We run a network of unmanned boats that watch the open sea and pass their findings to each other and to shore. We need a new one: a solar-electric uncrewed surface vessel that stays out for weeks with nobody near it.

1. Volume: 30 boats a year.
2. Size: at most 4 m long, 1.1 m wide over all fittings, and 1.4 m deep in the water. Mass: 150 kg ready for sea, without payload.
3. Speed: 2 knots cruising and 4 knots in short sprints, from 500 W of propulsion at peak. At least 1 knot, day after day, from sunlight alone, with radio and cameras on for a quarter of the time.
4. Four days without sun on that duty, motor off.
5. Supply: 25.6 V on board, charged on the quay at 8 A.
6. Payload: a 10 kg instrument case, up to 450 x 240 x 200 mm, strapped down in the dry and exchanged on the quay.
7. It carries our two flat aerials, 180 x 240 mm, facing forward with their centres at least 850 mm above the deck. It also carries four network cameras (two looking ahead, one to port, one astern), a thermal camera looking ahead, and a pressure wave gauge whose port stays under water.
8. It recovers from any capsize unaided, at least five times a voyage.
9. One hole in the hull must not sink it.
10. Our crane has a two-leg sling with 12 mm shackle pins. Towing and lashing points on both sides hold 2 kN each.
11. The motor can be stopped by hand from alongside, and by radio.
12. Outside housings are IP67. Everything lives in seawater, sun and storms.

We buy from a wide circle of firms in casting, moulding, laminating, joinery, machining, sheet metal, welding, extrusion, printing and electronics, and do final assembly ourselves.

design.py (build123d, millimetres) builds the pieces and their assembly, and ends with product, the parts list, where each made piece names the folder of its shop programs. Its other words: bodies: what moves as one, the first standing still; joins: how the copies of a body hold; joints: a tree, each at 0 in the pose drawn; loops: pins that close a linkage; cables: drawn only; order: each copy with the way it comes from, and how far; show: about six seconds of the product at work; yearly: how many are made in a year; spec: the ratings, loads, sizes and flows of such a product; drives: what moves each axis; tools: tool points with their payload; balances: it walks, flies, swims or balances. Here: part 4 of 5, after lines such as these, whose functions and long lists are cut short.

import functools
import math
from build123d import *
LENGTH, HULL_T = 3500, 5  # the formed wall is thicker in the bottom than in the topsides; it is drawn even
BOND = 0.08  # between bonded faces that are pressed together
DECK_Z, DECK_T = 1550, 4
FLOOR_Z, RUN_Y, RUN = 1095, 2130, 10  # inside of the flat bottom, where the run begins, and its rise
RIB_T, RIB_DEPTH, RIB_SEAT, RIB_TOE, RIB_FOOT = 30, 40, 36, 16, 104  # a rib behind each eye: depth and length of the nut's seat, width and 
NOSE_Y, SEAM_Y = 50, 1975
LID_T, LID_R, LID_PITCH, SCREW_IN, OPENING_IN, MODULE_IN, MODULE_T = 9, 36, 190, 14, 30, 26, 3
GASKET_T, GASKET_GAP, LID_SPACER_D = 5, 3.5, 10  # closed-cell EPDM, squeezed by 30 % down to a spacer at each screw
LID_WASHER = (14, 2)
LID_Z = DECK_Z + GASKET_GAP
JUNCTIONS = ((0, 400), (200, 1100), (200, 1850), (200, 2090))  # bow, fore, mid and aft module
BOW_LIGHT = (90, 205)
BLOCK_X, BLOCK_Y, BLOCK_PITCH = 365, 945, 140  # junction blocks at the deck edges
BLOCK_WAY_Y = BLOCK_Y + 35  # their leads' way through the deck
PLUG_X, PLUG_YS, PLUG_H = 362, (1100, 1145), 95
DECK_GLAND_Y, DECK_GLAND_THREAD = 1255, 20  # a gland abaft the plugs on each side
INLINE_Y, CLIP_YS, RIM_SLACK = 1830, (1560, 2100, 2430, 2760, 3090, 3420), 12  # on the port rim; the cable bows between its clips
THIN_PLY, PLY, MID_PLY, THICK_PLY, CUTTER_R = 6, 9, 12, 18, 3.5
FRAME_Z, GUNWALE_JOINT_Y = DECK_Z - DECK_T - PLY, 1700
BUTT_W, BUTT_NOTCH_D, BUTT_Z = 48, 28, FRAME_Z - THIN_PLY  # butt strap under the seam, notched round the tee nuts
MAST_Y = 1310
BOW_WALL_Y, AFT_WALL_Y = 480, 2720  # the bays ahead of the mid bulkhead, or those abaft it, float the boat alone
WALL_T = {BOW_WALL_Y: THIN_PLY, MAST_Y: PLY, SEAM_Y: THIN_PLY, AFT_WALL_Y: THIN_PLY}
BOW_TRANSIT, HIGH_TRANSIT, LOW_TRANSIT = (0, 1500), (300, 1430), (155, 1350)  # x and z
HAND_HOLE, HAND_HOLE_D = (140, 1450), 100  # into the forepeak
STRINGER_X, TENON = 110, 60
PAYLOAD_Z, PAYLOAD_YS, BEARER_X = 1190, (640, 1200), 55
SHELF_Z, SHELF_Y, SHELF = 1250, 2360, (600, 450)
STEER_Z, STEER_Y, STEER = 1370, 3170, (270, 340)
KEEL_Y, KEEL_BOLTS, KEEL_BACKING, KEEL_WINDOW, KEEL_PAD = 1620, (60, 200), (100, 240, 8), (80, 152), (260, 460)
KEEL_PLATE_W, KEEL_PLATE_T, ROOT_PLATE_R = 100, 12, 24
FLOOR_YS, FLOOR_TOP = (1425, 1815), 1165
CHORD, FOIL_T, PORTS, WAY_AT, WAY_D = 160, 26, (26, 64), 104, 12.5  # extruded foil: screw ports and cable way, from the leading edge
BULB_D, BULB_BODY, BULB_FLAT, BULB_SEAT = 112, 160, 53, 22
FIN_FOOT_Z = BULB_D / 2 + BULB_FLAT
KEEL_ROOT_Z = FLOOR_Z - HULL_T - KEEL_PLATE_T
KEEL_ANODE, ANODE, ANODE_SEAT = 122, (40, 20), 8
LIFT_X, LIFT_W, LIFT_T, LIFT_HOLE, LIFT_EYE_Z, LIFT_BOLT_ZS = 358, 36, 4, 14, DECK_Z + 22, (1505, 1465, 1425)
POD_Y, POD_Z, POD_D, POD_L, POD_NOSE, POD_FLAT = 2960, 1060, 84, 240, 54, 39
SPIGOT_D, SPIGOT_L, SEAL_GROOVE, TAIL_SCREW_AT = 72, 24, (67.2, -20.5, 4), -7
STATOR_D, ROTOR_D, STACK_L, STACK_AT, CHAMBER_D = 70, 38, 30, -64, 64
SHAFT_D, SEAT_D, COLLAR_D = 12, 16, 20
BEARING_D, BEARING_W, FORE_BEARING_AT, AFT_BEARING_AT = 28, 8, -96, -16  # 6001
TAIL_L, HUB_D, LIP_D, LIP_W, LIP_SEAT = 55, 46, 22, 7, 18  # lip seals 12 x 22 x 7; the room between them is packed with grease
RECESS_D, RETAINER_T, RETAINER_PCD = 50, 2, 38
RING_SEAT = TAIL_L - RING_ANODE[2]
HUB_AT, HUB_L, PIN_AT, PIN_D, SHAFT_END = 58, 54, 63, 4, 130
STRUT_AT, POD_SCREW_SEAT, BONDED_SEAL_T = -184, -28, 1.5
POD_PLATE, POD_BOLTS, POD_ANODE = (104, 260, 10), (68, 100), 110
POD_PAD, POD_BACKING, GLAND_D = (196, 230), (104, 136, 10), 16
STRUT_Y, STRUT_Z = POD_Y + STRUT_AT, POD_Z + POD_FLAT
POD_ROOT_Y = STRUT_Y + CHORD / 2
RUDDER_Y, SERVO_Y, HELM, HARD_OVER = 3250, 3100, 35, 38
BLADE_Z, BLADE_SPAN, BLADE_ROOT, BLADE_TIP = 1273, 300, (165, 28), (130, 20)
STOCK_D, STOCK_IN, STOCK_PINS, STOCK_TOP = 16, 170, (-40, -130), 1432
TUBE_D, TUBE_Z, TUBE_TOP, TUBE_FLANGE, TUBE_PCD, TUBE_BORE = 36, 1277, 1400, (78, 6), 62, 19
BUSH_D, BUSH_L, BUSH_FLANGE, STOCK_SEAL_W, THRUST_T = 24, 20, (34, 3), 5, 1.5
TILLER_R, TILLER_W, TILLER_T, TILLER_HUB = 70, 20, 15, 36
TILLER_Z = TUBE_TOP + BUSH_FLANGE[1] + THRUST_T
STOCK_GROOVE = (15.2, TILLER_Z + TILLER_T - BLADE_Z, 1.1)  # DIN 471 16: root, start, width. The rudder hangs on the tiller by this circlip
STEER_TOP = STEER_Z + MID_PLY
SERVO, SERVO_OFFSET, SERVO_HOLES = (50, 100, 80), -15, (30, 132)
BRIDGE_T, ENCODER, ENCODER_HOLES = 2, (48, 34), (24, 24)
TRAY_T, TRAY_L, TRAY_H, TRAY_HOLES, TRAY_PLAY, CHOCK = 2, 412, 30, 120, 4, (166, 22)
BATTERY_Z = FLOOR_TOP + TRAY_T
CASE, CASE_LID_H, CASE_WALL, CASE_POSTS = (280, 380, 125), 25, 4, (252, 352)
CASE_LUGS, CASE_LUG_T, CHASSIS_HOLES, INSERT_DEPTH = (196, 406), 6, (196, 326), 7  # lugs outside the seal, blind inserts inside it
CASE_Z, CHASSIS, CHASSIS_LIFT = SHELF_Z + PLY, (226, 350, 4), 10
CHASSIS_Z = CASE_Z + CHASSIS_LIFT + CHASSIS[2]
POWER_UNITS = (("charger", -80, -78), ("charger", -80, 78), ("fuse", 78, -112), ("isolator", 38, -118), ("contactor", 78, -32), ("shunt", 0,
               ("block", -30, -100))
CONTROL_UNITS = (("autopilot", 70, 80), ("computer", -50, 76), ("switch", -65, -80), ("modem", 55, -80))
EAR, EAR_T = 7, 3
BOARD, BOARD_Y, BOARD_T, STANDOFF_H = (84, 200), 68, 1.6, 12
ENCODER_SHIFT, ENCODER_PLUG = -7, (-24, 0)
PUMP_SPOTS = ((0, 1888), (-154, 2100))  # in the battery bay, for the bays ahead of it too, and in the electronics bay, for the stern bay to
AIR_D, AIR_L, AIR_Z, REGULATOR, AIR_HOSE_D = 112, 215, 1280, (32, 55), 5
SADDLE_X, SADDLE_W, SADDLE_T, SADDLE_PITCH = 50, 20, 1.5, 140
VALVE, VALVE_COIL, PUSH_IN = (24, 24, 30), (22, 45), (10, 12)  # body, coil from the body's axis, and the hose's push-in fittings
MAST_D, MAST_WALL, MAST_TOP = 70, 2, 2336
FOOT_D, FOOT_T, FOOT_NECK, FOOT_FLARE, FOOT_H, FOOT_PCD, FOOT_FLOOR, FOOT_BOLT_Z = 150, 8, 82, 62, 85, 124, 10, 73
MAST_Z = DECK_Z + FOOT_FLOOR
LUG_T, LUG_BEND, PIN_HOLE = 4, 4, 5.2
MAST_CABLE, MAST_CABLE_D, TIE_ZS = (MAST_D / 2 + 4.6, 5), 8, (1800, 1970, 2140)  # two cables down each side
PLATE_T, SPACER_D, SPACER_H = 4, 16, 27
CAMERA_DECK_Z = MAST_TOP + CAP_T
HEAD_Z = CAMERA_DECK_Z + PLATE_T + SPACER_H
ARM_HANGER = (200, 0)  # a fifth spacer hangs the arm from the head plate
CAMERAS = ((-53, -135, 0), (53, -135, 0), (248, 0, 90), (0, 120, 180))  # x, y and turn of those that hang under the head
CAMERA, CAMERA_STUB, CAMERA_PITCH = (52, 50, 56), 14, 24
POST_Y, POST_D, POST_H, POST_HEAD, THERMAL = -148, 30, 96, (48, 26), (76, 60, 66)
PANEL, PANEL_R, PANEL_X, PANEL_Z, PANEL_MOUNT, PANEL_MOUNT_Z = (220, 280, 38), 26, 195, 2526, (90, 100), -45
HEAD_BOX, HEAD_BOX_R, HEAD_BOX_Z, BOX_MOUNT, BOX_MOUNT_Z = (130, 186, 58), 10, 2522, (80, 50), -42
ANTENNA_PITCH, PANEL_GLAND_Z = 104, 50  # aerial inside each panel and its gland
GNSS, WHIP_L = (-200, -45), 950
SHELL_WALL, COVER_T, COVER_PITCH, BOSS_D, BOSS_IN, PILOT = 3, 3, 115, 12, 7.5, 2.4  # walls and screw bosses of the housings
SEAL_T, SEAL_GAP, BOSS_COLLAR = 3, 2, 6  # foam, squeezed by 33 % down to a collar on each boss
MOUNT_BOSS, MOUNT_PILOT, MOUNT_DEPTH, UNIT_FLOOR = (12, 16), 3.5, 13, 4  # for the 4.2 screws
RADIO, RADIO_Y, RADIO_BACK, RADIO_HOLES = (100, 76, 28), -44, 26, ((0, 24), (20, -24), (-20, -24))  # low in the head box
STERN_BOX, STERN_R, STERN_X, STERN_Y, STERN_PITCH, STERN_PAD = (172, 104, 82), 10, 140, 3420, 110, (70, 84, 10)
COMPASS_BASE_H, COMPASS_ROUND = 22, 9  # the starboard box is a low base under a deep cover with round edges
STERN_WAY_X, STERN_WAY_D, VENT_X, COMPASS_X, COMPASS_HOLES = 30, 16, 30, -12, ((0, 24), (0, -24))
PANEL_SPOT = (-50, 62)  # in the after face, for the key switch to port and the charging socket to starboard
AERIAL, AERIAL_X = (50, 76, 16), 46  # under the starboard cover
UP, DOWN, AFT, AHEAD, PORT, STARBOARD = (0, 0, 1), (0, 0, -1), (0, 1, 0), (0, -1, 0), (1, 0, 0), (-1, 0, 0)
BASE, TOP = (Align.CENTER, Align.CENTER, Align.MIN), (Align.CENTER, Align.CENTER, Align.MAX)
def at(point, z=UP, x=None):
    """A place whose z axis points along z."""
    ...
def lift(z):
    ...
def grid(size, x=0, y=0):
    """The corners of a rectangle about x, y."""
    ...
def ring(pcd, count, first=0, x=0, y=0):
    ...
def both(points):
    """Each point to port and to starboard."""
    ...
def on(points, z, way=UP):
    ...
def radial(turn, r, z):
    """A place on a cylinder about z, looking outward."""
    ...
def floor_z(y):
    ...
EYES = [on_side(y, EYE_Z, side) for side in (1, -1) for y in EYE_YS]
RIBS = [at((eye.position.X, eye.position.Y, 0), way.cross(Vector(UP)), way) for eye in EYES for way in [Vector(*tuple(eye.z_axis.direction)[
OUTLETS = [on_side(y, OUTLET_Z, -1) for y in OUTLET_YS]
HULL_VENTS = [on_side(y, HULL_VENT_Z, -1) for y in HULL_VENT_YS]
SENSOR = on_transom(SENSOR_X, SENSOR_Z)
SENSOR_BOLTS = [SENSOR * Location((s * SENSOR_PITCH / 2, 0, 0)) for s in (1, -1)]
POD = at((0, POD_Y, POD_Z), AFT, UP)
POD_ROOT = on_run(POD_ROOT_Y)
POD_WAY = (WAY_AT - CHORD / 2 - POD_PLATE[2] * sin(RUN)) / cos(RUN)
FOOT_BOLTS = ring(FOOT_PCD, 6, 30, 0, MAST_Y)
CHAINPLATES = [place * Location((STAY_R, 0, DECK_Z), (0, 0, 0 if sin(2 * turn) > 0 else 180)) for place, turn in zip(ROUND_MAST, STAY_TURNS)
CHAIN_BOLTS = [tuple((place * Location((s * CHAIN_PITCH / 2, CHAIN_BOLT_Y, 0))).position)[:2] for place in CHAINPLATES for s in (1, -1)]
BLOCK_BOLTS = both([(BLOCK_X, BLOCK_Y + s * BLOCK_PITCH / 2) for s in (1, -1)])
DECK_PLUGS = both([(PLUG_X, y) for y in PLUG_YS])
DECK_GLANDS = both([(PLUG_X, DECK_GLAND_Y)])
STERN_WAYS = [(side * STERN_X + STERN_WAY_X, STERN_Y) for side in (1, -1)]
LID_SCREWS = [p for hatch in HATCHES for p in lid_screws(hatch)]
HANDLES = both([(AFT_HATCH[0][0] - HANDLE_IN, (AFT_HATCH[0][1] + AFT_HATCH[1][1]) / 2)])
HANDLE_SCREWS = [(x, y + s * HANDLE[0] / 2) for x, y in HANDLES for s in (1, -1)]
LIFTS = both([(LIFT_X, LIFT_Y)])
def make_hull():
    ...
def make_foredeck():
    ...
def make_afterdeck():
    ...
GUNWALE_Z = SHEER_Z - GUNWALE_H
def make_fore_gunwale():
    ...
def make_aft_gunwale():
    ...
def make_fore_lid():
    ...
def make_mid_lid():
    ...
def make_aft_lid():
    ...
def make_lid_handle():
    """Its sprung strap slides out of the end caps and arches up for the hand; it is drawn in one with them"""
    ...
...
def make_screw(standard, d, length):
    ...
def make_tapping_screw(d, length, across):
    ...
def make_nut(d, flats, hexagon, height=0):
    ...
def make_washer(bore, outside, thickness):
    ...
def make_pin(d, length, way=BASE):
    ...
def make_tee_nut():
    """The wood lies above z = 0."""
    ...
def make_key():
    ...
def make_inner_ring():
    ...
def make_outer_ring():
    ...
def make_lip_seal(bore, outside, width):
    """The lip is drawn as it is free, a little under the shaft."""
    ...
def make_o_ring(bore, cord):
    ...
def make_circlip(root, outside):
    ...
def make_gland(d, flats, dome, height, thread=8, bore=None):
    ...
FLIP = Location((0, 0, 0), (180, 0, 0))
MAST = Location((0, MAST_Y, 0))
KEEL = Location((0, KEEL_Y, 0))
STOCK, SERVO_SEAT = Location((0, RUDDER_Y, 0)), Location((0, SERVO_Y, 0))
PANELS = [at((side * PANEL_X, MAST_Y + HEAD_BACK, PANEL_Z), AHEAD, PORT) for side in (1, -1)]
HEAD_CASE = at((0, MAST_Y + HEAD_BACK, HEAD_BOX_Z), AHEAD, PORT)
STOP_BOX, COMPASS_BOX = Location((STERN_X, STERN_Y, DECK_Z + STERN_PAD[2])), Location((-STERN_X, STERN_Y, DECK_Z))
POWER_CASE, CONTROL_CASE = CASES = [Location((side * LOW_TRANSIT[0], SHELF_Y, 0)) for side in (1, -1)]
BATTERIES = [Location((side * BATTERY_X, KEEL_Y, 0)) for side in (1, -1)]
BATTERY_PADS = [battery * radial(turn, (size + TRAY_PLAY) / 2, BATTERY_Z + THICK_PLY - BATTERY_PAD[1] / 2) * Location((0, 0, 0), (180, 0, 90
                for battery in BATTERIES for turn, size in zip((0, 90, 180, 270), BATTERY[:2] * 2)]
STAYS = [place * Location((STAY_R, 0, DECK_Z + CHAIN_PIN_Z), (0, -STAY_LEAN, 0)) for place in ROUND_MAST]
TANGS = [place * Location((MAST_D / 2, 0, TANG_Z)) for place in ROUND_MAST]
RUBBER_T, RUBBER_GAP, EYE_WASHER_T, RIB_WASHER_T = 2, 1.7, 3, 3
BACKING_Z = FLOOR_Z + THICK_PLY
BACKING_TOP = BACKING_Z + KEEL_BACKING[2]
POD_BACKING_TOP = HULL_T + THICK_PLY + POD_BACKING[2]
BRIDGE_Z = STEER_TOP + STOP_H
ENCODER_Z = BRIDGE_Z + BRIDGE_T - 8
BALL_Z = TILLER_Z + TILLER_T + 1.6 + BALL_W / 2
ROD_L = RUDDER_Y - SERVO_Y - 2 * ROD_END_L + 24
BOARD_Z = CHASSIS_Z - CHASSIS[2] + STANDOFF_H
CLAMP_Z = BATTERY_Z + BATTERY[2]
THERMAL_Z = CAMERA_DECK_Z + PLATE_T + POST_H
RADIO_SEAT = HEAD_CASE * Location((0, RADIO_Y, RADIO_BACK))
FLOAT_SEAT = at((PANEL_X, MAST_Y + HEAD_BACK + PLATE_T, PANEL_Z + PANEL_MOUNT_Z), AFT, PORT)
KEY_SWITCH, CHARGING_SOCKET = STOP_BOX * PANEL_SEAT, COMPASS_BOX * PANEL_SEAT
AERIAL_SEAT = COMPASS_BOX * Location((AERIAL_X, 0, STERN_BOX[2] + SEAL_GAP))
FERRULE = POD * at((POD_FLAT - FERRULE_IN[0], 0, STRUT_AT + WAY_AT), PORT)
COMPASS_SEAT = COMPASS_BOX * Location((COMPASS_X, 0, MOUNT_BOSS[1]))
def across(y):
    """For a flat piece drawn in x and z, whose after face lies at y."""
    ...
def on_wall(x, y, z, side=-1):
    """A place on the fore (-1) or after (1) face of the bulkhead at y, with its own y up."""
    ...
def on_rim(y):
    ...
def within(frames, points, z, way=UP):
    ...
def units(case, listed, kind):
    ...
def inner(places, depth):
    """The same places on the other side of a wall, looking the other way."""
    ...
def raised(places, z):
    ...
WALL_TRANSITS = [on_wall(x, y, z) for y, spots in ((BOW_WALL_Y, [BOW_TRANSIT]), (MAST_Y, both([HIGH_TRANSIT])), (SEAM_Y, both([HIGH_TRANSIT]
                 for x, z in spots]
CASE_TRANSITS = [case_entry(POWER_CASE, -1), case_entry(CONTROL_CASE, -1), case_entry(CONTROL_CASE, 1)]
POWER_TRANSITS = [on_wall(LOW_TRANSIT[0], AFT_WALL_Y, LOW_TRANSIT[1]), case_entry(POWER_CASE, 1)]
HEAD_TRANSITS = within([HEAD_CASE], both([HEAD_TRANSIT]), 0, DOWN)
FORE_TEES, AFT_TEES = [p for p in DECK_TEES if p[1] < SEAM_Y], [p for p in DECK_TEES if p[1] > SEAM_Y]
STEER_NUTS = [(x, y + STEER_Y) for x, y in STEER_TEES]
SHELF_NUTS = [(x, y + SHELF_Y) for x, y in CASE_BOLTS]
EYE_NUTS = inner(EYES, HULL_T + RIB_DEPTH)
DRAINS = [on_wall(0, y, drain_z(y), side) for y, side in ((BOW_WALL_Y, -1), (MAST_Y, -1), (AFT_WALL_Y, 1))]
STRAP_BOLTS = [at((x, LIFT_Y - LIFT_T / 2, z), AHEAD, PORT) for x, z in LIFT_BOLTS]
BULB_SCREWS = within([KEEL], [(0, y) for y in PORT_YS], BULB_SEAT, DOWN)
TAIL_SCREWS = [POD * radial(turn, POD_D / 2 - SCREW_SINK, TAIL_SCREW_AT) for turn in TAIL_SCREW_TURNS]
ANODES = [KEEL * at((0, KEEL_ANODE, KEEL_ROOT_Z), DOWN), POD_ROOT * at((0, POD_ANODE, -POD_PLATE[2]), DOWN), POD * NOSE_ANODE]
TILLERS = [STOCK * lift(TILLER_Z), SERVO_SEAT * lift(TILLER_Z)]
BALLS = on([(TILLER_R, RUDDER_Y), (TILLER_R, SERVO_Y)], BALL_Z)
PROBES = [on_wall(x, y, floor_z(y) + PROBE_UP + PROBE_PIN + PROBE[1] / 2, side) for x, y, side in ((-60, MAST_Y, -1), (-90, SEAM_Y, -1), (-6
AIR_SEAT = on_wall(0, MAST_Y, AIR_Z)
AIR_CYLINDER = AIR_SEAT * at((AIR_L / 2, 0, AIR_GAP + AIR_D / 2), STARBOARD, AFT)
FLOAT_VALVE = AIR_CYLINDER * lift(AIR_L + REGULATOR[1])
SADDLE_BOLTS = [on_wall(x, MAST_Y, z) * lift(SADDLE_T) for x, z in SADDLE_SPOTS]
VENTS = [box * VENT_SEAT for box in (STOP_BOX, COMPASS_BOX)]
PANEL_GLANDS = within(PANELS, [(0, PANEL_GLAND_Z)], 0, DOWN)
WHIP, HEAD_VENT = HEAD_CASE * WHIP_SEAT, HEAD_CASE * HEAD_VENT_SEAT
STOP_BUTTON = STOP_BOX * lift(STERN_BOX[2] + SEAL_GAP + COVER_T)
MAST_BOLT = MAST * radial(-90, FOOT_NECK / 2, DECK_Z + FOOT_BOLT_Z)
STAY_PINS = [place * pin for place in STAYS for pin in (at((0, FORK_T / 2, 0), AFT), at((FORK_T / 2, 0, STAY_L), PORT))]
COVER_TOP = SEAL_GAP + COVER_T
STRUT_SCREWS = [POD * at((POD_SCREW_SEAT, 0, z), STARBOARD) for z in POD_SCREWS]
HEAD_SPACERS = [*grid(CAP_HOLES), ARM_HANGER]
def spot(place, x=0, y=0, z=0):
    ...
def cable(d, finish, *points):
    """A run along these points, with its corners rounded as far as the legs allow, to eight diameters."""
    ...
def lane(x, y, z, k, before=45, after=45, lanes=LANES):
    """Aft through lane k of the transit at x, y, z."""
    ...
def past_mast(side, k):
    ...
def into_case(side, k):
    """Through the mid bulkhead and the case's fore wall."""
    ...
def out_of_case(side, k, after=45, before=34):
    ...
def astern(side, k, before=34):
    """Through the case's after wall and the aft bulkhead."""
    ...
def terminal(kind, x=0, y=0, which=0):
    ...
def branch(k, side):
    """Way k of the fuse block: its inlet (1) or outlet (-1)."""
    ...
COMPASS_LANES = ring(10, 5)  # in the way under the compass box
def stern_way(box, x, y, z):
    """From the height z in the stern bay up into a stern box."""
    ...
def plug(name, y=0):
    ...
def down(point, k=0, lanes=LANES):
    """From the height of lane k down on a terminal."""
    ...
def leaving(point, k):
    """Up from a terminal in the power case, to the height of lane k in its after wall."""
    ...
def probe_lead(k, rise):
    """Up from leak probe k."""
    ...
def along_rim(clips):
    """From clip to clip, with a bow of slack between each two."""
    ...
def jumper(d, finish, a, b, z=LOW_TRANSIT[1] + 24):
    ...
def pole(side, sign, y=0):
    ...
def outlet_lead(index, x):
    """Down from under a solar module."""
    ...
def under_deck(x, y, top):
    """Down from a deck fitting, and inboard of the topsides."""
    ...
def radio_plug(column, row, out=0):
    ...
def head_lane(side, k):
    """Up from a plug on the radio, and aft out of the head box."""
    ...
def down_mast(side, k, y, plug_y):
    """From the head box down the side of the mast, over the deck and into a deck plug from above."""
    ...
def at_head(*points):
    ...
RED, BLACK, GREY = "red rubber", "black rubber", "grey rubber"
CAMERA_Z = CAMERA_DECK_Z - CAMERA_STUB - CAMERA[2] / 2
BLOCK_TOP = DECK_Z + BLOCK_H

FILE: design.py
def cable_runs():
    strut_way, sleeve_end = STRUT_Y + WAY_AT, spot(POD_ROOT, 0, POD_WAY, -POD_PLATE[2])
    supply = [
        *(cable(6, colour, pole(-1, sign), pole(-1, sign) + (0, 0, rise), pole(1, sign, -6) + (0, 0, rise), pole(1, sign, -6)) for colour, sign, rise in ((RED, 1, 40), (BLACK, -1, 55))),
        cable(6, RED, pole(1, 1, 6), pole(1, 1, 6) + (0, 0, 40), *into_case(1, 1), *down(terminal("fuse", 0, -16), 1)),
        cable(6, BLACK, pole(1, -1, 6), pole(1, -1, 6) + (0, 0, 40), *into_case(1, 0), *down(terminal("shunt", 0, -10), 0)),
        jumper(6, RED, terminal("fuse", 0, 16), terminal("isolator", 0, -10)), jumper(6, RED, terminal("isolator", 0, 10), terminal("contactor", 0, -10)),
        jumper(6, RED, terminal("contactor", 0, 10), terminal("inverter", 12, -38)), jumper(6, BLACK, terminal("shunt", 0, 26), terminal("inverter", -12, -38)),
        jumper(4, RED, terminal("isolator", -7, 10), branch(0, 1), 1385), jumper(4, RED, branch(0, -1), plug("supply", 3.6), 1385), jumper(4, BLACK, terminal("shunt", -6, 26), plug("supply", -3.6)),
        # Charging: main fuse, the isolator's second pole, and a fuse each for the two charge controllers and the socket
        jumper(5, RED, terminal("fuse", -6, 21), terminal("isolator", -8, -14), 1400),
        *(jumper(5, RED, terminal("isolator", -14, 5 * (k - 2)), branch(k, 1), 1376) for k in (1, 2, 3)),
        *(jumper(4, colour, terminal("charger", x, y, k), end, z) for k, y in ((0, 45), (1, -30))
          for colour, x, end, z in ((RED, 8, branch(k + 1, -1), 1392), (BLACK, -8, terminal("shunt", 6, 26), 1380))),
        *(cable(4, colour, *leaving(start, k), *astern(1, k, 225), (x, 2960, z), (x, 3300, z), *stern_way(COMPASS_BOX, *way, z),
                *(spot(COMPASS_BOX, STERN_WAY_X, 0, PANEL_SPOT[1] + pin - bend) + way for bend in (18, 0)), spot(COMPASS_BOX, PANEL_SPOT[0], way[1], PANEL_SPOT[1] + pin),
                spot(CHARGING_SOCKET, z=-SOCKET_L) + (0, 0, pin))
          for colour, start, k, x, z, way, pin in ((RED, branch(3, -1), 5, 138, 1474, COMPASS_LANES[3], -2.5), (BLACK, terminal("shunt", -4, 32), 4, 146, 1482, COMPASS_LANES[4], 2.5))),
        # The isolator's coils: main fuse, 1 A fuse, key switch, a core each to set and to reset, and their common return to the shunt
        jumper(3, RED, terminal("fuse", 6, 21), branch(4, 1), 1401), jumper(3, BLACK, terminal("isolator", 14, -4), terminal("shunt", 0, 19), 1386),
        *(cable(d, colour, *leaving(start, k), *astern(1, k, run), (x, 2960, z), *stern_way(STOP_BOX, *way, z), spot(STOP_BOX, STERN_WAY_X, 0, 28) + way, spot(STOP_BOX, -20, way[1], 28),
                spot(STOP_BOX, PANEL_SPOT[0], way[1], PANEL_SPOT[1] + pin), spot(KEY_SWITCH, z=-SWITCH_L) + (0, 0, pin))
          for d, colour, start, k, run, x, z, way, pin in ((3, RED, branch(4, -1), 7, 215, 132, 1440, (-4, -1.5), -4), (4, GREY, terminal("isolator", 14, 4), 3, 34, 162, 1466, (0, -5.5), 4))),
        jumper(4, GREY, plug("coil"), terminal("contactor", -12, 0)), jumper(3, GREY, plug("signals", -8), terminal("inverter", -18, 10)),
        jumper(3, GREY, plug("signals", -4), terminal("shunt", 6, 10), 1396)]
    solar = [
        cable(5, BLACK, *outlet_lead(0, 0), lane(BOW_TRANSIT[0], BOW_WALL_Y, BOW_TRANSIT[1], 0)[1], *outlet_lead(1, -8)[::-1]),
        cable(5, BLACK, *outlet_lead(1, 8), *past_mast(1, 3), (HIGH_TRANSIT[0] - 7, 1700, 1460), *outlet_lead(2, -8)[::-1]),
        cable(5, BLACK, *outlet_lead(2, 8), *into_case(1, 3), *down(terminal("charger", 0, -45, 0), 3)),
        cable(5, BLACK, *outlet_lead(3, 0), (JUNCTIONS[3][0] - 58, JUNCTIONS[3][1], 1400), (JUNCTIONS[3][0] - 58, JUNCTIONS[3][1], LOW_TRANSIT[1]), into_case(1, 4)[-1],
              *(spot(POWER_CASE, -57, y, LOW_TRANSIT[1]) for y in (-140, 0)), *down(terminal("charger", 0, -48, 1), 4))]
    drives = [
        cable(10, BLACK, *down(terminal("inverter", 0, 10))[::-1], *astern(1, 0, 50), (130, 2815, 1332), (0, strut_way - 22, 1332), spot(POD_ROOT, 0, POD_WAY, POD_BACKING_TOP + 45),
              sleeve_end),
        *(cable(LEAD_D, BLACK, sleeve_end + (x, y, 0), (x, strut_way + y, POD_Z + LEAD_R + y + 1.5), (x, POD_Y + STACK_AT - WINDING_L, POD_Z + LEAD_R + y + 1.5))
          for x, y in grid((LEAD_D + 0.1, LEAD_D + 0.1), 0, -1.5)),
        cable(6, BLACK, *leaving(plug("servo"), 10), *astern(1, 10), (167, 2825, 1330), (0, 2960, 1345), (0, SERVO_Y + SERVO_OFFSET - SERVO[1] / 2, 1345)),
        cable(4, GREY, *down(terminal("autopilot", 0, 30), 1)[::-1], *astern(-1, 1), (-140, 2950, 1400), (-70, 3200, 1400), (ENCODER_PLUG[0], RUDDER_Y, 1400), (ENCODER_PLUG[0], RUDDER_Y, ENCODER_Z - BOARD_T - 5.5)),
        cable(4, RED, *leaving(plug("stop"), 2), *astern(1, 2), (172, 2960, 1450), (*STERN_WAYS[0], 1450), spot(STOP_BOX, STERN_WAY_X, 0, 52), spot(STOP_BOX, 7, 0, 52)),
        cable(4, GREY, *down(terminal("autopilot", -10, 20), 3)[::-1], *astern(-1, 3), (-160, 2960, 1460), *stern_way(COMPASS_BOX, *COMPASS_LANES[2], 1460),
              spot(COMPASS_BOX, STERN_WAY_X, 0, 28) + COMPASS_LANES[2], spot(COMPASS_BOX, COMPASS_X + COMPASS[0] / 2, COMPASS_LANES[2][1], 28)),
        cable(4, BLACK, spot(PUMPS[0], z=PUMP_H), spot(PUMPS[0], z=205), (200, PUMP_SPOTS[0][1] - 15, 1418), *into_case(1, 5), *down(plug("pump"), 5)),
        cable(4, BLACK, spot(PUMPS[1], z=PUMP_H), spot(PUMPS[1], z=180), (0, 2100, 1280), (0, 2595, 1280), (LOW_TRANSIT[0] + POWER_LANES[8][0], 2595, 1290), *out_of_case(1, 8, 45)[::-1],
              *leaving(plug("aft pump"), 8)[::-1]),
        cable(4, BLACK, (*BOW_LIGHT, DECK_Z - 24), (*BOW_LIGHT, BOW_TRANSIT[1]), *lane(BOW_TRANSIT[0], BOW_WALL_Y, BOW_TRANSIT[1], 1, 160), *past_mast(1, 6), *into_case(1, 6), *down(plug("light"), 6))]
    control = [
        cable(5, BLACK, *leaving(plug("video"), 6), *out_of_case(1, 6, 125), *out_of_case(-1, 5, 125)[::-1], *down(terminal("computer", 20, 20), 5)),
        cable(7, GREY, *leaving(plug("signals"), 9), *out_of_case(1, 9, 95), *out_of_case(-1, 6, 95)[::-1], *down(terminal("autopilot", 10, 10), 6)),
        jumper(4, GREY, terminal("computer", -20, -50), terminal("switch", 0, 35)), jumper(4, GREY, terminal("switch", 15, 20), terminal("modem", -20, 20)),
        jumper(4, GREY, terminal("computer", 35, -30), terminal("autopilot", -12, -10)), jumper(4, GREY, terminal("modem", 25, 35), terminal("autopilot", 12, -20), 1385),
        *(cable(d, BLACK, *down(end, k)[::-1], *astern(-1, k), (x, 2960, z), *stern_way(COMPASS_BOX, *way, z), spot(AERIAL_SEAT, STERN_WAY_X - AERIAL_X + way[0], way[1], -AERIAL[2]))
          for d, end, k, x, z, way in ((5, terminal("modem", -10, 40), 2, -148, 1450, COMPASS_LANES[0]), (3, terminal("autopilot", -14, 4), 4, -172, 1445, COMPASS_LANES[1]))),
        cable(3, GREY, *probe_lead(0, 15), (-270, 1270, 1200), (-270, 1210, 1418), *past_mast(-1, 6), *into_case(-1, 6), *down(terminal("autopilot", -14, -38), 6)),
        cable(3, GREY, *probe_lead(1, 40), (-305, 1880, 1400), *into_case(-1, 5), *down(terminal("autopilot", -7, -38), 5)),
        cable(3, GREY, *probe_lead(2, 160), *into_case(-1, 1)[2:], *down(terminal("autopilot", 0, -38), 1)),
        cable(3, GREY, *down(terminal("autopilot", -14, 38), 0)[::-1], *astern(-1, 0), (-150, 2765, 1310), *probe_lead(3, 25)[::-1])]
    deck = [
        cable(8, BLACK, *under_deck(PLUG_X, PLUG_YS[1], DECK_Z - 24), *past_mast(1, 2), *into_case(1, 2), *down(plug("head"), 2)),
        cable(6, GREY, *under_deck(PLUG_X, PLUG_YS[0], DECK_Z - 24), (-200, 1190, 1470), *past_mast(-1, 2), *into_case(-1, 2), *down(terminal("switch", 15, -15), 2)),
        *(cable(6, GREY, *under_deck(-PLUG_X, y, DECK_Z - 24), *past_mast(-1, k), *into_case(-1, k), *down(terminal("switch", x, -15), k)) for y, k, x in ((PLUG_YS[0], 3, 0), (PLUG_YS[1], 4, -15))),
        cable(5, GREY, *under_deck(BLOCK_X, BLOCK_WAY_Y, DECK_Z), *under_deck(-BLOCK_X, BLOCK_WAY_Y - 2.7, DECK_Z)[::-1]),
        cable(5, GREY, *under_deck(-BLOCK_X, BLOCK_WAY_Y + 2.7, DECK_Z), *past_mast(-1, 0), *into_case(-1, 0), *down(terminal("autopilot", 12, -38), 0)),
        *(jumper(5, BLACK, Vector(side * BLOCK_X, BLOCK_Y + BLOCK_PLUGS[0], BLOCK_TOP), Vector(side * BLOCK_X, BLOCK_Y + BLOCK_PLUGS[2], BLOCK_TOP), BLOCK_TOP + 24) for side in (1, -1)),
        cable(7, BLACK, (BLOCK_X, BLOCK_Y + BLOCK_PLUGS[3], BLOCK_TOP), (BLOCK_X, BLOCK_Y + BLOCK_PLUGS[3], BLOCK_TOP + 28), (400, 1060, BLOCK_TOP + 10), (412, 1180, DECK_Z + 5), (436, 1380, DECK_Z + 6),
              spot(on_rim(1480), z=6), spot(on_rim(1640), z=6), spot(on_rim(INLINE_Y - 110), z=17), spot(on_rim(INLINE_Y - 65), z=17)),
        cable(7, BLACK, spot(on_rim(INLINE_Y + 65), z=17), spot(on_rim(INLINE_Y + 110), z=17), spot(on_rim(2030), z=6), *along_rim(CLIP_YS[1:]), spot(on_rim(LENGTH + 8), z=6),
              spot(SENSOR, 0, 70, 40), spot(SENSOR, 0, -80, 40))]
    head = [
        cable(4, BLACK, radio_plug(0, 0), radio_plug(0, 0, 20), spot(WHIP, z=-32), spot(WHIP, z=-12)),
        *(cable(MAST_CABLE_D, BLACK, *down_mast(side, k, s * MAST_CABLE[1], plug_y)) for side, lanes in ((1, (5, 6)), (-1, (6, 5))) for k, s, plug_y in zip(lanes, (-1, 1), PLUG_YS)),
        *(cable(6, BLACK, *head_lane(side, k), spot(panel, 0, PANEL_GLAND_Z, -80), spot(panel, 0, PANEL_GLAND_Z, PANEL[2] + SEAL_GAP - ANTENNA_BACK)) for side, k, panel in zip((1, -1), (2, 3), PANELS)),
        *(cable(5, BLACK, *head_lane(side, 0), *at_head((side * 98, 180, 2390), (side * 98, 90, 2315), (side * 92, -40, 2315), (side * CAMERAS[1][0], -78, CAMERA_Z),
                                                    (side * CAMERAS[1][0], CAMERAS[1][1] + CAMERA[1] / 2, CAMERA_Z))) for side in (1, -1)),
        cable(5, BLACK, *head_lane(1, 1), *at_head((110, 180, 2390), (110, 80, CAMERA_Z), (125, 0, CAMERA_Z), (CAMERAS[2][0] - CAMERA[1] / 2, 0, CAMERA_Z))),
        cable(5, BLACK, *head_lane(-1, 1), *at_head((-70, 185, 2390), (-70, CAMERAS[3][1], CAMERA_Z), (-CAMERA[0] / 2, CAMERAS[3][1], CAMERA_Z))),
        cable(5, BLACK, *head_lane(1, 3), *at_head((75, 175, 2422), (75, 50, 2422), (60, -20, 2388), (15, -78, 2388), (15, -78, 2478), (15, POST_Y + THERMAL[1] / 2, 2478))),
        cable(5, BLACK, *head_lane(-1, 4), *at_head((-110, 180, 2390), (-110, 90, 2300), (-170, -20, 2285), (-255, -85, 2325), (-255, -90, 2410), (GNSS[0] - 48, GNSS[1], 2452), (GNSS[0] - 27, GNSS[1], 2452)))]
    block_plug, gland = Vector(BLOCK_X, BLOCK_Y + BLOCK_PLUGS[1], BLOCK_TOP), lambda k: [(*DECK_GLANDS[k], DECK_Z + z) for z in (60, -60)]
    coil, mouth, inlet = FLOAT_VALVE * radial(0, VALVE_COIL[1], VALVE[2] / 2), FLOAT_VALVE * lift(VALVE[2] + PUSH_IN[1]), FLOAT_SEAT * FLOAT_INLET * lift(PUSH_IN[1])
    righting = [
        cable(5, BLACK, block_plug, block_plug + (0, 0, 16), (336, 955, 1620), (336, 1080, 1576), (338, 1190, 1576), (345, 1222, 1610), *gland(0), (200, DECK_GLAND_Y, 1490), spot(coil, z=60), spot(coil)),
        # The air hose, polyurethane 5 x 3, crosses the mast's front and runs down to starboard under the ties; it is drawn solid
        cable(AIR_HOSE_D, BLACK, spot(inlet), spot(inlet, z=95), *at_head((110, 55, 2275)), *(spot(MAST * radial(-30 * k, MAST_D / 2 + 4.5, 2256 - 19 * k)) for k in range(1, 6)),
              *at_head((-36.1, -10.6, 2148), (-36.1, -10.6, 1740), (-45, -12, 1635), (-53, -12.5, 1596), (-92, -13, 1566), (-160, -40, 1554), (-280, -55, 1554), (-320, -55, 1610)),
              *gland(1), spot(mouth, z=30) + (0, 0, 1490 - AIR_Z), spot(mouth, z=30), spot(mouth))]
    return supply + solar + drives + control + deck + head + righting


# ================================================================ Assembly
def many(piece, places):
    return [place * piece for place in places]


if __name__ == "__main__":
    assembly = Compound(children=[
        make_hull(),  # Hull-1
        make_foredeck(),  # Foredeck-1
        make_afterdeck(),  # Afterdeck-1
        lift(FRAME_Z) * make_fore_frame(),  # Fore frame-1
        lift(FRAME_Z) * make_aft_frame(),  # Aft frame-1
        lift(BUTT_Z) * make_butt_strap(),  # Butt strap-1
        make_seam_filler(),  # Seam filler-1
        lift(GUNWALE_Z) * make_fore_gunwale(),  # Fore gunwale-1
        lift(GUNWALE_Z) * make_aft_gunwale(),  # Aft gunwale-1
        *many(make_bow_rib(), raised(RIBS[0::4], -RIB_T / 2)),  # Bow rib
        *many(make_fore_rib(), raised(RIBS[1::4], -RIB_T / 2)),  # Fore rib
        *many(make_aft_rib(), raised(RIBS[2::4], -RIB_T / 2)),  # Aft rib
        *many(make_stern_rib(), raised(RIBS[3::4], -RIB_T / 2)),  # Stern rib
        across(BOW_WALL_Y + WALL_T[BOW_WALL_Y] / 2) * make_bow_bulkhead(),  # Bow bulkhead-1
        across(MAST_Y + WALL_T[MAST_Y] / 2) * make_mast_bulkhead(),  # Mast bulkhead-1
        across(SEAM_Y + WALL_T[SEAM_Y] / 2) * make_mid_bulkhead(),  # Mid bulkhead-1
        across(AFT_WALL_Y + WALL_T[AFT_WALL_Y] / 2) * make_aft_bulkhead(),  # Aft bulkhead-1
        across(FLOOR_YS[0] + THICK_PLY / 2) * make_fore_floor(),  # Fore floor-1
        across(FLOOR_YS[1] + THICK_PLY / 2) * make_aft_floor(),  # Aft floor-1
        KEEL * lift(FLOOR_Z) * make_keel_pad(),  # Keel pad-1
        POD_ROOT * lift(HULL_T) * make_pod_pad(),  # Pod pad-1
        STOCK * Location((0, 0, floor_z(RUDDER_Y)), (RUN, 0, 0)) * make_rudder_pad(),  # Rudder pad-1
        *many(make_bow_stringer(), [at((side * BEARER_X - PLY / 2, 0, 0), PORT, AFT) for side in (1, -1)]),  # Bow stringer
        *many(make_stringer(), [at((side * STRINGER_X - PLY / 2, 0, 0), PORT, AFT) for side in (1, -1)]),  # Stringer
        *many(make_stern_stringer(), [at((side * STRINGER_X - PLY / 2, 0, 0), PORT, AFT) for side in (1, -1)]),  # Stern stringer
        lift(PAYLOAD_Z) * make_payload_shelf(),  # Payload shelf-1
        Location((0, SHELF_Y, SHELF_Z)) * make_equipment_shelf(),  # Equipment shelf-1
        Location((0, STEER_Y, STEER_Z)) * make_steering_shelf(),  # Steering shelf-1
        *many(make_drain_valve(), DRAINS),  # Drain valve
        on_wall(HAND_HOLE[0], BOW_WALL_Y, HAND_HOLE[1], 1) * make_inspection_port(),  # Inspection port-1
        *many(make_transit(), WALL_TRANSITS + CASE_TRANSITS + HEAD_TRANSITS),  # Cable transit
        *many(make_power_transit(), POWER_TRANSITS),  # Power transit
        *many(make_tee_nut(), on(FORE_TEES + AFT_TEES, FRAME_Z) + on(SHELF_NUTS, SHELF_Z) + on(STEER_NUTS, STEER_Z)),  # Tee nut
        # Hatches and solar modules
        lift(DECK_Z) * make_fore_gasket(),  # Fore gasket-1
        lift(DECK_Z) * make_mid_gasket(),  # Mid gasket-1
        lift(DECK_Z) * make_aft_gasket(),  # Aft gasket-1
        lift(LID_Z) * make_fore_lid(),  # Fore lid-1
        lift(LID_Z) * make_mid_lid(),  # Mid lid-1
        lift(LID_Z) * make_aft_lid(),  # Aft lid-1
        *many(make_washer(6.4, LID_SPACER_D, GASKET_GAP), on(LID_SCREWS, DECK_Z)),  # Lid spacer
        *many(make_washer(6.2, *LID_WASHER), on(LID_SCREWS, LID_Z + LID_T)),  # Lid washer
        *many(make_screw("ISO7380", 6, 30), on(LID_SCREWS, LID_Z + LID_T + LID_WASHER[1])),  # Lid screw
        lift(DECK_Z) * make_bow_module(),  # Bow solar module-1
        lift(LID_Z + LID_T) * make_fore_module(),  # Fore solar module-1
        lift(LID_Z + LID_T) * make_mid_module(),  # Mid solar module-1
        lift(LID_Z + LID_T) * make_aft_module(),  # Aft solar module-1
        *many(make_lid_handle(), on(HANDLES, LID_Z + LID_T)),  # Lid handle
        *many(make_screw("ISO10642", 4, 16), on(HANDLE_SCREWS, LID_Z, DOWN)),  # Handle screw
        # Lifting straps and eyes
        *many(make_lifting_strap(), [across(y + LIFT_T / 2) * Location((x, LIFT_EYE_Z)) for x, y in LIFTS]),  # Lifting strap
        *many(make_screw("ISO4762", 8, 35), STRAP_BOLTS),  # Strap bolt
        *many(make_washer(8.4, 24, 2), inner(STRAP_BOLTS, LIFT_T + THICK_PLY)),  # Strap washer
        *many(make_nut(8, *NUTS[8]), inner(STRAP_BOLTS, LIFT_T + THICK_PLY + 2)),  # Strap nut
        *many(make_strap_cover(), on(LIFTS, DECK_Z)),  # Strap cover
        *many(make_eye_bolt(), raised(EYES, RUBBER_GAP + EYE_WASHER_T)),  # Eye bolt
        *many(make_washer(17, 50, EYE_WASHER_T), raised(EYES, RUBBER_GAP)),  # Eye washer
        *many(make_washer(16, 50, RUBBER_T), raised(EYES, RUBBER_GAP - RUBBER_T)),  # Sealing washer
        *many(make_washer(17, 30, RIB_WASHER_T), EYE_NUTS),  # Rib washer
        *many(make_nut(16, *NUTS[16]), raised(EYE_NUTS, RIB_WASHER_T)),  # Eye nut
        # Keel
        KEEL * lift(FIN_FOOT_Z) * make_keel_fin(),  # Keel fin-1
        KEEL * lift(KEEL_ROOT_Z) * make_keel_root_plate(),  # Keel root plate-1
        *many(make_screw("ISO10642", 10, 30), within([KEEL], FIN_SCREWS, KEEL_ROOT_Z + KEEL_PLATE_T - SCREW_SINK)),  # Fin screw
        KEEL * lift(BULB_D / 2) * make_ballast_bulb(),  # Ballast bulb-1
        *many(make_washer(10.7, 16, BONDED_SEAL_T), BULB_SCREWS),  # Bulb washer
        *many(make_screw("ISO4762", 10, 110), raised(BULB_SCREWS, BONDED_SEAL_T)),  # Bulb screw
        KEEL * lift(BACKING_Z) * make_keel_backing_plate(),  # Keel backing plate-1
        *many(make_screw("ISO10642", 10, 60), within([KEEL], grid(KEEL_BOLTS), KEEL_ROOT_Z, DOWN)),  # Keel bolt
        *many(make_washer(10.5, 20, 2), within([KEEL], grid(KEEL_BOLTS), BACKING_TOP)),  # Keel washer
        *many(make_nut(10, *NUTS[10]), within([KEEL], grid(KEEL_BOLTS), BACKING_TOP + 2)),  # Keel nut
        *many(make_anode(), ANODES),  # Anode
        *many(make_screw("ISO7380", 6, 16), raised(ANODES, ANODE_SEAT)),  # Anode screw
        # Propeller pod
        POD * make_pod_housing(),  # Pod housing-1
        POD * make_pod_tail(),  # Pod tail-1
        POD * lift(STACK_AT) * make_stator(),  # Stator-1
        POD * lift(STACK_AT) * make_rotor(),  # Rotor-1
        POD * make_propeller_shaft(),  # Propeller shaft-1
        *many(make_key(), [POD * key_seat(ROTOR_KEY_AT), *(place * key_seat(TILLER_T / 2) for place in TILLERS)]),  # Key
        *many(make_inner_ring(), [POD * lift(z) for z in (FORE_BEARING_AT, AFT_BEARING_AT)]),  # Bearing inner ring
        *many(make_outer_ring(), [POD * lift(z) for z in (FORE_BEARING_AT, AFT_BEARING_AT)]),  # Bearing outer ring
        POD * lift(CLIP_GROOVE[1]) * make_circlip(CLIP_GROOVE[0], 15.4),  # Circlip-1
        POD * lift(AFT_BEARING_AT - RETAINER_T) * make_bearing_retainer(),  # Bearing retainer-1
        *many(make_screw("ISO7380", 3, 8), within([POD], ring(RETAINER_PCD, 3), AFT_BEARING_AT - RETAINER_T, DOWN)),  # Retainer screw
        *many(make_lip_seal(SHAFT_D, LIP_D, LIP_W), [POD * lift(z) for z in (TAIL_L - LIP_SEAT, TAIL_L - LIP_W)]),  # Shaft seal
        POD * lift(SEAL_GROOVE[1] + SEAL_GROOVE[2] / 2) * make_o_ring(67, 3),  # Tail O-ring-1
        FERRULE * make_cable_ferrule(),  # Cable ferrule-1
        *many(make_o_ring(12, 1.5), [FERRULE * lift(z) for z in FERRULE_RINGS]),  # Ferrule O-ring
        *many(make_screw("ISO10642", 4, 14), TAIL_SCREWS),  # Tail screw
        POD * lift(RING_SEAT) * make_ring_anode(),  # Ring anode-1
        *many(make_screw("ISO4762", 4, 16), within([POD], RING_ANODE_SCREWS, RING_SEAT + ANODE_SEAT)),  # Ring anode screw
        POD * radial(0, -14, PIN_AT) * make_pin(PIN_D, 28),  # Drive pin-1
        POD * lift(HUB_AT) * make_propeller(),  # Propeller-1
        POD * lift(HUB_AT + HUB_L) * make_washer(10.5, 20, 2),  # Propeller washer-1
        POD * lift(HUB_AT + HUB_L + 2) * make_nut(10, *NUTS[10]),  # Propeller nut-1
        Location((0, POD_ROOT_Y, STRUT_Z)) * make_pod_strut(),  # Pod strut-1
        POD_ROOT * lift(-POD_PLATE[2]) * make_pod_root_plate(),  # Pod root plate-1
        *many(make_washer(10.7, 16, BONDED_SEAL_T), STRUT_SCREWS),  # Strut washer
        *many(make_screw("ISO4762", 10, 90), raised(STRUT_SCREWS, BONDED_SEAL_T)),  # Strut screw
        POD_ROOT * lift(HULL_T + THICK_PLY) * make_pod_backing_plate(),  # Pod backing plate-1
        *many(make_screw("ISO10642", 8, 60), within([POD_ROOT], grid(POD_BOLTS), -POD_PLATE[2], DOWN)),  # Pod bolt
        *many(make_washer(8.4, 16, 1.6), within([POD_ROOT], grid(POD_BOLTS), POD_BACKING_TOP)),  # Pod washer
        *many(make_nut(8, *NUTS[8]), within([POD_ROOT], grid(POD_BOLTS), POD_BACKING_TOP + 1.6)),  # Pod nut

        POD_ROOT * Location((0, POD_WAY, POD_BACKING_TOP)) * make_gland(GLAND_D, 19, 21.2, 25),  # Motor gland-1
        # Steering
        STOCK * lift(BLADE_Z) * make_rudder_blade(),  # Rudder blade-1
        STOCK * lift(BLADE_Z) * make_rudder_stock(),  # Rudder stock-1
        *many(make_pin(PIN_D, 22), [STOCK * radial(0, -11, BLADE_Z + z) for z in STOCK_PINS]),  # Blade pin
        STOCK * lift(TUBE_Z) * make_rudder_tube(),  # Rudder tube-1
        *many(make_screw("ISO7380", 6, 20), within([STOCK], TUBE_BOLTS, STEER_TOP + TUBE_FLANGE[1])),  # Tube screw
        *many(make_rudder_bush(), [STOCK * lift(TUBE_Z) * FLIP, STOCK * lift(TUBE_TOP)]),  # Rudder bush
        *many(make_lip_seal(STOCK_D, BUSH_D, STOCK_SEAL_W), [STOCK * lift(TUBE_TOP - TUBE_SEAL_SEAT + k * STOCK_SEAL_W) * FLIP for k in (1, 2)]),  # Stock seal
        STOCK * lift(TILLER_Z - THRUST_T) * make_thrust_washer(),  # Thrust washer-1
        *many(make_tiller(), TILLERS),  # Tiller
        STOCK * lift(TILLER_Z + TILLER_T) * make_circlip(STOCK_GROOVE[0], 19.6),  # Stock circlip-1
        *many(make_pin(5, 10, TOP), [place * radial(180, STOCK_D / 2 + 10, TILLER_T / 2) for place in TILLERS]),  # Set screw
        STOCK * lift(STOCK_TOP - MAGNET[1]) * make_pin(*MAGNET),  # Encoder magnet-1
        SERVO_SEAT * lift(STEER_TOP) * make_servo_case(),  # Servo case-1
        SERVO_SEAT * lift(STEER_TOP) * make_servo_shaft(),  # Servo output-1
        *many(make_screw("ISO7380", 6, 20), within([SERVO_SEAT], SERVO_BOLTS, STEER_TOP + 4)),  # Servo screw
        *many(make_rod_end(), [BALLS[0] * FLIP, BALLS[1]]),  # Rod end
        *many(make_rod_ball(), BALLS),  # Rod end ball
        at((TILLER_R, (RUDDER_Y + SERVO_Y + ROD_L) / 2, BALL_Z), AFT) * make_pin(6, ROD_L, TOP),  # Drag link-1
        *many(make_nut(6, 10, 3), [at((TILLER_R, RUDDER_Y - ROD_END_L, BALL_Z), AHEAD), at((TILLER_R, SERVO_Y + ROD_END_L, BALL_Z), AFT)]),  # Link nut
        *many(make_washer(6.4, 12, 1.6), raised(BALLS, -BALL_W / 2 - 1.6)),  # Ball washer
        *many(make_screw("ISO4762", 6, 25), raised(BALLS, BALL_W / 2)),  # Ball screw
        *many(make_rudder_stop(), within([STOCK], STOPS, STEER_TOP)),  # Rudder stop
        STOCK * lift(BRIDGE_Z) * make_encoder_bridge(),  # Encoder bridge-1
        *many(make_screw("ISO4762", 6, 80), within([STOCK], STOPS, BRIDGE_Z + BRIDGE_T)),  # Stop screw
        *many(make_washer(3, STANDOFF_D, 8), within([STOCK], grid(ENCODER_HOLES), BRIDGE_Z + BRIDGE_T, DOWN)),  # Encoder standoff
        STOCK * lift(ENCODER_Z) * FLIP * make_encoder_board(),  # Encoder board-1
        *many(make_screw("ISO7380", 3, 8), within([STOCK], grid(ENCODER_HOLES), ENCODER_Z - BOARD_T, DOWN)),  # Encoder screw
        # Batteries
        *many(make_battery_tray(), raised(BATTERIES, FLOOR_TOP)),  # Battery tray
        *many(make_tapping_screw(4, 35, 8), within(BATTERIES, TRAY_SCREWS, BATTERY_Z)),  # Tray screw
        *many(make_battery(), raised(BATTERIES, BATTERY_Z)),  # Battery
        *many(make_battery_clamp(), raised(BATTERIES, CLAMP_Z)),  # Battery clamp
        *many(make_pin(6, 240, TOP), within(BATTERIES, STUDS, CLAMP_Z + 13)),  # Battery stud
        *many(make_battery_chock(), within(BATTERIES, STUDS, BATTERY_Z)),  # Battery chock
        *many(make_battery_pad(), BATTERY_PADS),  # Battery pad
        *many(make_nut(6, 10, 3), within(BATTERIES, STUDS, BATTERY_Z + THICK_PLY)),  # Stud thin nut
        *many(make_nut(6, *NUTS[6]), within(BATTERIES, STUDS, FLOOR_TOP, DOWN) + within(BATTERIES, STUDS, CLAMP_Z + TRAY_T)),  # Stud nut
        # Power case to port, control case to starboard
        *many(make_case(), raised(CASES, CASE_Z)),  # Case
        *many(make_case_lid(), raised(CASES, CASE_Z + CASE[2])),  # Case lid
        *many(make_screw("ISO4762", 4, 35), within(CASES, grid(CASE_POSTS), CASE_Z + CASE[2] + CASE_LID_H)),  # Case lid screw
        POWER_CASE * lift(CHASSIS_Z - CHASSIS[2]) * make_power_chassis(),  # Power chassis-1
        CONTROL_CASE * lift(CHASSIS_Z - CHASSIS[2]) * make_control_chassis(),  # Control chassis-1
        *many(make_screw("ISO7380", 4, 10), within(CASES, grid(CHASSIS_HOLES), CHASSIS_Z)),  # Chassis screw
        *many(make_washer(6.4, 12, 1.6), within(CASES, grid(CASE_LUGS), CASE_Z + CASE_LUG_T)),  # Case washer
        *many(make_screw("ISO7380", 6, 20), within(CASES, grid(CASE_LUGS), CASE_Z + CASE_LUG_T + 1.6)),  # Case screw
        *many(make_unit("charger"), units(POWER_CASE, POWER_UNITS, "charger")),  # Charge controller
        *many(make_unit("fuse"), units(POWER_CASE, POWER_UNITS, "fuse")),  # Main fuse
        *many(make_unit("isolator"), units(POWER_CASE, POWER_UNITS, "isolator")),  # Isolator
        *many(make_unit("contactor"), units(POWER_CASE, POWER_UNITS, "contactor")),  # Contactor
        *many(make_unit("shunt"), units(POWER_CASE, POWER_UNITS, "shunt")),  # Shunt
        *many(make_unit("inverter"), units(POWER_CASE, POWER_UNITS, "inverter")),  # Motor controller
        *many(make_unit("block"), units(POWER_CASE, POWER_UNITS, "block")),  # Fuse block
        *many(make_unit("autopilot"), units(CONTROL_CASE, CONTROL_UNITS, "autopilot")),  # Autopilot
        *many(make_unit("computer"), units(CONTROL_CASE, CONTROL_UNITS, "computer")),  # Video computer
        *many(make_unit("switch"), units(CONTROL_CASE, CONTROL_UNITS, "switch")),  # Network hub
        *many(make_unit("modem"), units(CONTROL_CASE, CONTROL_UNITS, "modem")),  # Modem
        *many(make_screw("ISO7380", 4, 10), within([POWER_CASE], unit_screws(POWER_UNITS), CHASSIS_Z + EAR_T) + within([CONTROL_CASE], unit_screws(CONTROL_UNITS), CHASSIS_Z + EAR_T)),  # Unit screw
        *many(make_washer(3, STANDOFF_D, STANDOFF_H), within([POWER_CASE], BOARD_SCREWS, CHASSIS_Z - CHASSIS[2])),  # Board standoff
        POWER_CASE * Location((0, BOARD_Y, BOARD_Z)) * make_distribution_board(),  # Distribution board-1
        *many(make_screw("ISO7380", 3, 8), within([POWER_CASE], BOARD_SCREWS, BOARD_Z + BOARD_T)),  # Board screw
        *many(make_bilge_pump(), PUMPS),  # Bilge pump
        *many(make_skin_fitting(), OUTLETS),  # Skin fitting
        make_bilge_hose(),  # Bilge hose-1
        make_aft_bilge_hose(),  # Aft bilge hose-1
        *many(make_hose_clip(), raised(HOSE_ENDS[0] + HOSE_ENDS[1], 4)),  # Hose clip
        *many(make_leak_probe(), PROBES),  # Leak probe
        # Air for the righting float
        AIR_CYLINDER * make_air_cylinder(),  # Air cylinder-1
        FLOAT_VALVE * make_float_valve(),  # Float valve-1
        AIR_SEAT * make_cylinder_pad(),  # Cylinder pad-1
        *many(make_cylinder_saddle(), within([AIR_SEAT], both([(SADDLE_X, 0)]), 0)),  # Cylinder saddle
        *many(make_screw("ISO7380", 6, 25), SADDLE_BOLTS),  # Saddle screw
        *many(make_washer(6.4, 18, 1.6), inner(SADDLE_BOLTS, SADDLE_T + PLY)),  # Saddle washer
        *many(make_nut(6, *NUTS[6]), inner(SADDLE_BOLTS, SADDLE_T + PLY + 1.6)),  # Saddle nut
        # Deck fittings
        *many(make_junction_block(), on(both([(BLOCK_X, BLOCK_Y)]), DECK_Z)),  # Junction block
        *many(make_screw("ISO7380", 6, 25), on(BLOCK_BOLTS, DECK_Z + 6)),  # Block screw
        *many(make_deck_plug(), on(DECK_PLUGS, DECK_Z)),  # Deck plug
        *many(make_nut(20, 24, 6), on(DECK_PLUGS, FRAME_Z, DOWN) + inner(OUTLETS, HULL_T + 0.3)),  # Locknut M20
        Location((*BOW_LIGHT, DECK_Z)) * make_bow_light(),  # Bow light-1
        *many(make_gland(16, 19, 21.2, 25, DECK_GLAND_THREAD, AIR_HOSE_D), on(DECK_GLANDS, DECK_Z)),  # Deck gland
        *many(make_nut(16, 20, 5), on([BOW_LIGHT, *DECK_GLANDS], FRAME_Z, DOWN)),  # Locknut M16
        on_rim(INLINE_Y) * make_inline_plug(),  # Inline plug-1
        *many(make_cable_clip(), [on_rim(y) for y in CLIP_YS]),  # Cable clip
        SENSOR * lift(0.1) * make_wave_sensor(),  # Wave sensor-1
        *many(make_screw("ISO7380", 6, 20), raised(SENSOR_BOLTS, 5.1)),  # Sensor screw
        *many(make_washer(6.4, 12, 1.6), inner(SENSOR_BOLTS, HULL_T + 0.1)),  # Sensor washer
        *many(make_nut(6, *NUTS[6]), inner(SENSOR_BOLTS, HULL_T + 1.7)),  # Sensor nut
        # Stern boxes
        STOP_BOX * make_stern_box(),  # Stern box-1
        COMPASS_BOX * make_compass_box(),  # Compass box-1
        *many(make_stern_pad(), [Location((STERN_X + s * STERN_PITCH / 2, STERN_Y, DECK_Z), (0, 0, 90 - 90 * s)) for s in (1, -1)]),  # Stern pad
        *many(make_washer(6.4, 18, 1.6), within([STOP_BOX, COMPASS_BOX], both([(STERN_PITCH / 2, 0)]), SHELL_WALL)),  # Box washer
        *many(make_screw("ISO7380", 6, 30), within([STOP_BOX], both([(STERN_PITCH / 2, 0)]), SHELL_WALL + 1.6)),  # Stop box screw
        *many(make_screw("ISO7380", 6, 20), within([COMPASS_BOX], both([(STERN_PITCH / 2, 0)]), SHELL_WALL + 1.6)),  # Compass box screw
        *many(make_stern_seal(), [STOP_BOX * lift(STERN_BOX[2]), COMPASS_BOX * lift(COMPASS_BASE_H)]),  # Stern seal
        STOP_BOX * lift(STERN_BOX[2] + SEAL_GAP) * make_stop_cover(),  # Stop cover-1
        COMPASS_BOX * make_compass_cover(),  # Compass cover-1
        *many(make_tapping_screw(2.9, 13, 5.5), within([STOP_BOX], STERN_SCREWS, STERN_BOX[2] + COVER_TOP) + within([COMPASS_BOX], STERN_SCREWS, COMPASS_BASE_H + COVER_TOP)),  # Stern cover screw
        STOP_BUTTON * make_stop_button(),  # Stop button-1
        KEY_SWITCH * make_key_switch(),  # Key switch-1
        CHARGING_SOCKET * make_charging_socket(),  # Charging socket-1
        *many(make_nut(22, 27, 6), inner([STOP_BUTTON], COVER_T) + inner([KEY_SWITCH, CHARGING_SOCKET], SHELL_WALL)),  # Button nut
        AERIAL_SEAT * make_shore_aerial(),  # Shore aerial-1
        COMPASS_SEAT * make_compass(),  # Compass-1
        *many(make_tapping_screw(4.2, 16, 8), within([COMPASS_SEAT], COMPASS_HOLES, UNIT_FLOOR)),  # Compass screw
        *many(make_vent(), VENTS + raised(HULL_VENTS, BOND) + [HEAD_VENT]),  # Vent
        *many(make_nut(12, 15, 4), inner(VENTS + PANEL_GLANDS, SHELL_WALL) + inner(HULL_VENTS, HULL_T + 0.2) + inner([HEAD_VENT], SHELL_WALL)),  # Locknut M12
        # Mast and stays
        MAST * lift(DECK_Z) * make_mast_foot(),  # Mast foot-1
        *many(make_screw("ISO4762", 8, 35), on(FOOT_BOLTS, DECK_Z + FOOT_T)),  # Foot bolt
        *many(make_washer(8.4, 24, 2), on(FOOT_BOLTS, FRAME_Z, DOWN)),  # Foot washer
        *many(make_nut(8, *NUTS[8]), on(FOOT_BOLTS, FRAME_Z - 2, DOWN)),  # Foot nut
        MAST * lift(MAST_Z) * make_mast(),  # Mast-1
        MAST_BOLT * make_screw("ISO4762", 6, 90),  # Mast bolt-1
        *many(make_nut(6, *NUTS[6]), inner([MAST_BOLT], FOOT_NECK)),  # Mast nut
        MAST * lift(MAST_TOP) * make_mast_cap(),  # Mast cap-1
        *many(make_tang(), TANGS),  # Tang
        *many(make_screw("ISO7380", 6, 16), [place * at((LUG_T, 0, 0), PORT) for place in TANGS]),  # Tang screw
        *many(make_chainplate(), CHAINPLATES),  # Chainplate
        *many(make_screw("ISO7380", 6, 20), on(CHAIN_BOLTS, DECK_Z + LUG_T)),  # Chainplate screw
        *many(make_stay(), STAYS),  # Stay
        *many(make_screw("ISO7380", 5, 20), STAY_PINS),  # Fork screw
        *many(make_nut(5, *NUTS[5]), inner(STAY_PINS, FORK_T)),  # Fork nut
        *many(make_cable_tie(), [MAST * lift(z) for z in TIE_ZS]),  # Cable tie
        # Head
        MAST * lift(CAMERA_DECK_Z) * make_camera_deck(),  # Camera deck-1
        *many(make_head_spacer(), within([MAST], HEAD_SPACERS, CAMERA_DECK_Z + PLATE_T)),  # Head spacer
        MAST * lift(HEAD_Z) * make_head_plate(),  # Head plate-1
        *many(make_screw("ISO4762", 6, 45), within([MAST], HEAD_SPACERS, HEAD_Z + PLATE_T)),  # Head screw
        MAST * at((*ARM_HANGER, CAMERA_DECK_Z), DOWN) * make_nut(6, *NUTS[6]),  # Hanger nut-1
        *many(make_camera(), [MAST * Location((x, y, CAMERA_DECK_Z), (0, 0, turn)) for x, y, turn in CAMERAS]),  # Camera
        *many(make_screw("ISO7380", 4, 10), within([MAST], camera_screws(), CAMERA_DECK_Z + PLATE_T)),  # Camera screw
        MAST * Location((0, POST_Y, CAMERA_DECK_Z + PLATE_T)) * make_camera_post(),  # Camera post-1
        MAST * Location((0, POST_Y, THERMAL_Z)) * make_thermal_camera(),  # Thermal camera-1
        MAST * at((0, POST_Y, CAMERA_DECK_Z), DOWN) * make_screw("ISO4762", 6, 110),  # Post screw-1
        MAST * Location((*GNSS, HEAD_Z + PLATE_T)) * make_gnss_antenna(),  # GNSS antenna-1
        MAST * at((*GNSS, HEAD_Z), DOWN) * make_screw("ISO7380", 6, 16),  # GNSS screw-1
        *many(make_panel_shell(), PANELS),  # Panel shell
        *many(make_panel_seal(), raised(PANELS, PANEL[2])),  # Panel seal
        *many(make_panel_cover(), raised(PANELS, PANEL[2] + SEAL_GAP)),  # Panel cover
        *many(make_tapping_screw(2.9, 13, 5.5), within(PANELS, PANEL_SCREWS, PANEL[2] + COVER_TOP)),  # Panel cover screw
        *many(make_patch_antenna(), raised(PANELS, PANEL[2] + SEAL_GAP)),  # Patch antenna
        *many(make_screw("ISO7380", 3, 8), within(PANELS, ANTENNA_SCREWS, PANEL[2] + COVER_TOP)),  # Antenna screw
        *many(make_gland(12, 15, 16.7, 22), PANEL_GLANDS),  # Panel gland
        HEAD_CASE * make_head_box(),  # Head box-1
        RADIO_SEAT * make_head_radio(),  # Head radio-1
        *many(make_tapping_screw(4.2, 16, 8), within([HEAD_CASE], RADIO_POSTS, RADIO_BACK + UNIT_FLOOR)),  # Radio screw
        HEAD_CASE * lift(HEAD_BOX[2]) * make_head_seal(),  # Head seal-1
        HEAD_CASE * lift(HEAD_BOX[2] + SEAL_GAP) * make_head_cover(),  # Head cover-1
        *many(make_tapping_screw(2.9, 13, 5.5), within([HEAD_CASE], HEAD_BOX_SCREWS, HEAD_BOX[2] + COVER_TOP)),  # Head cover screw
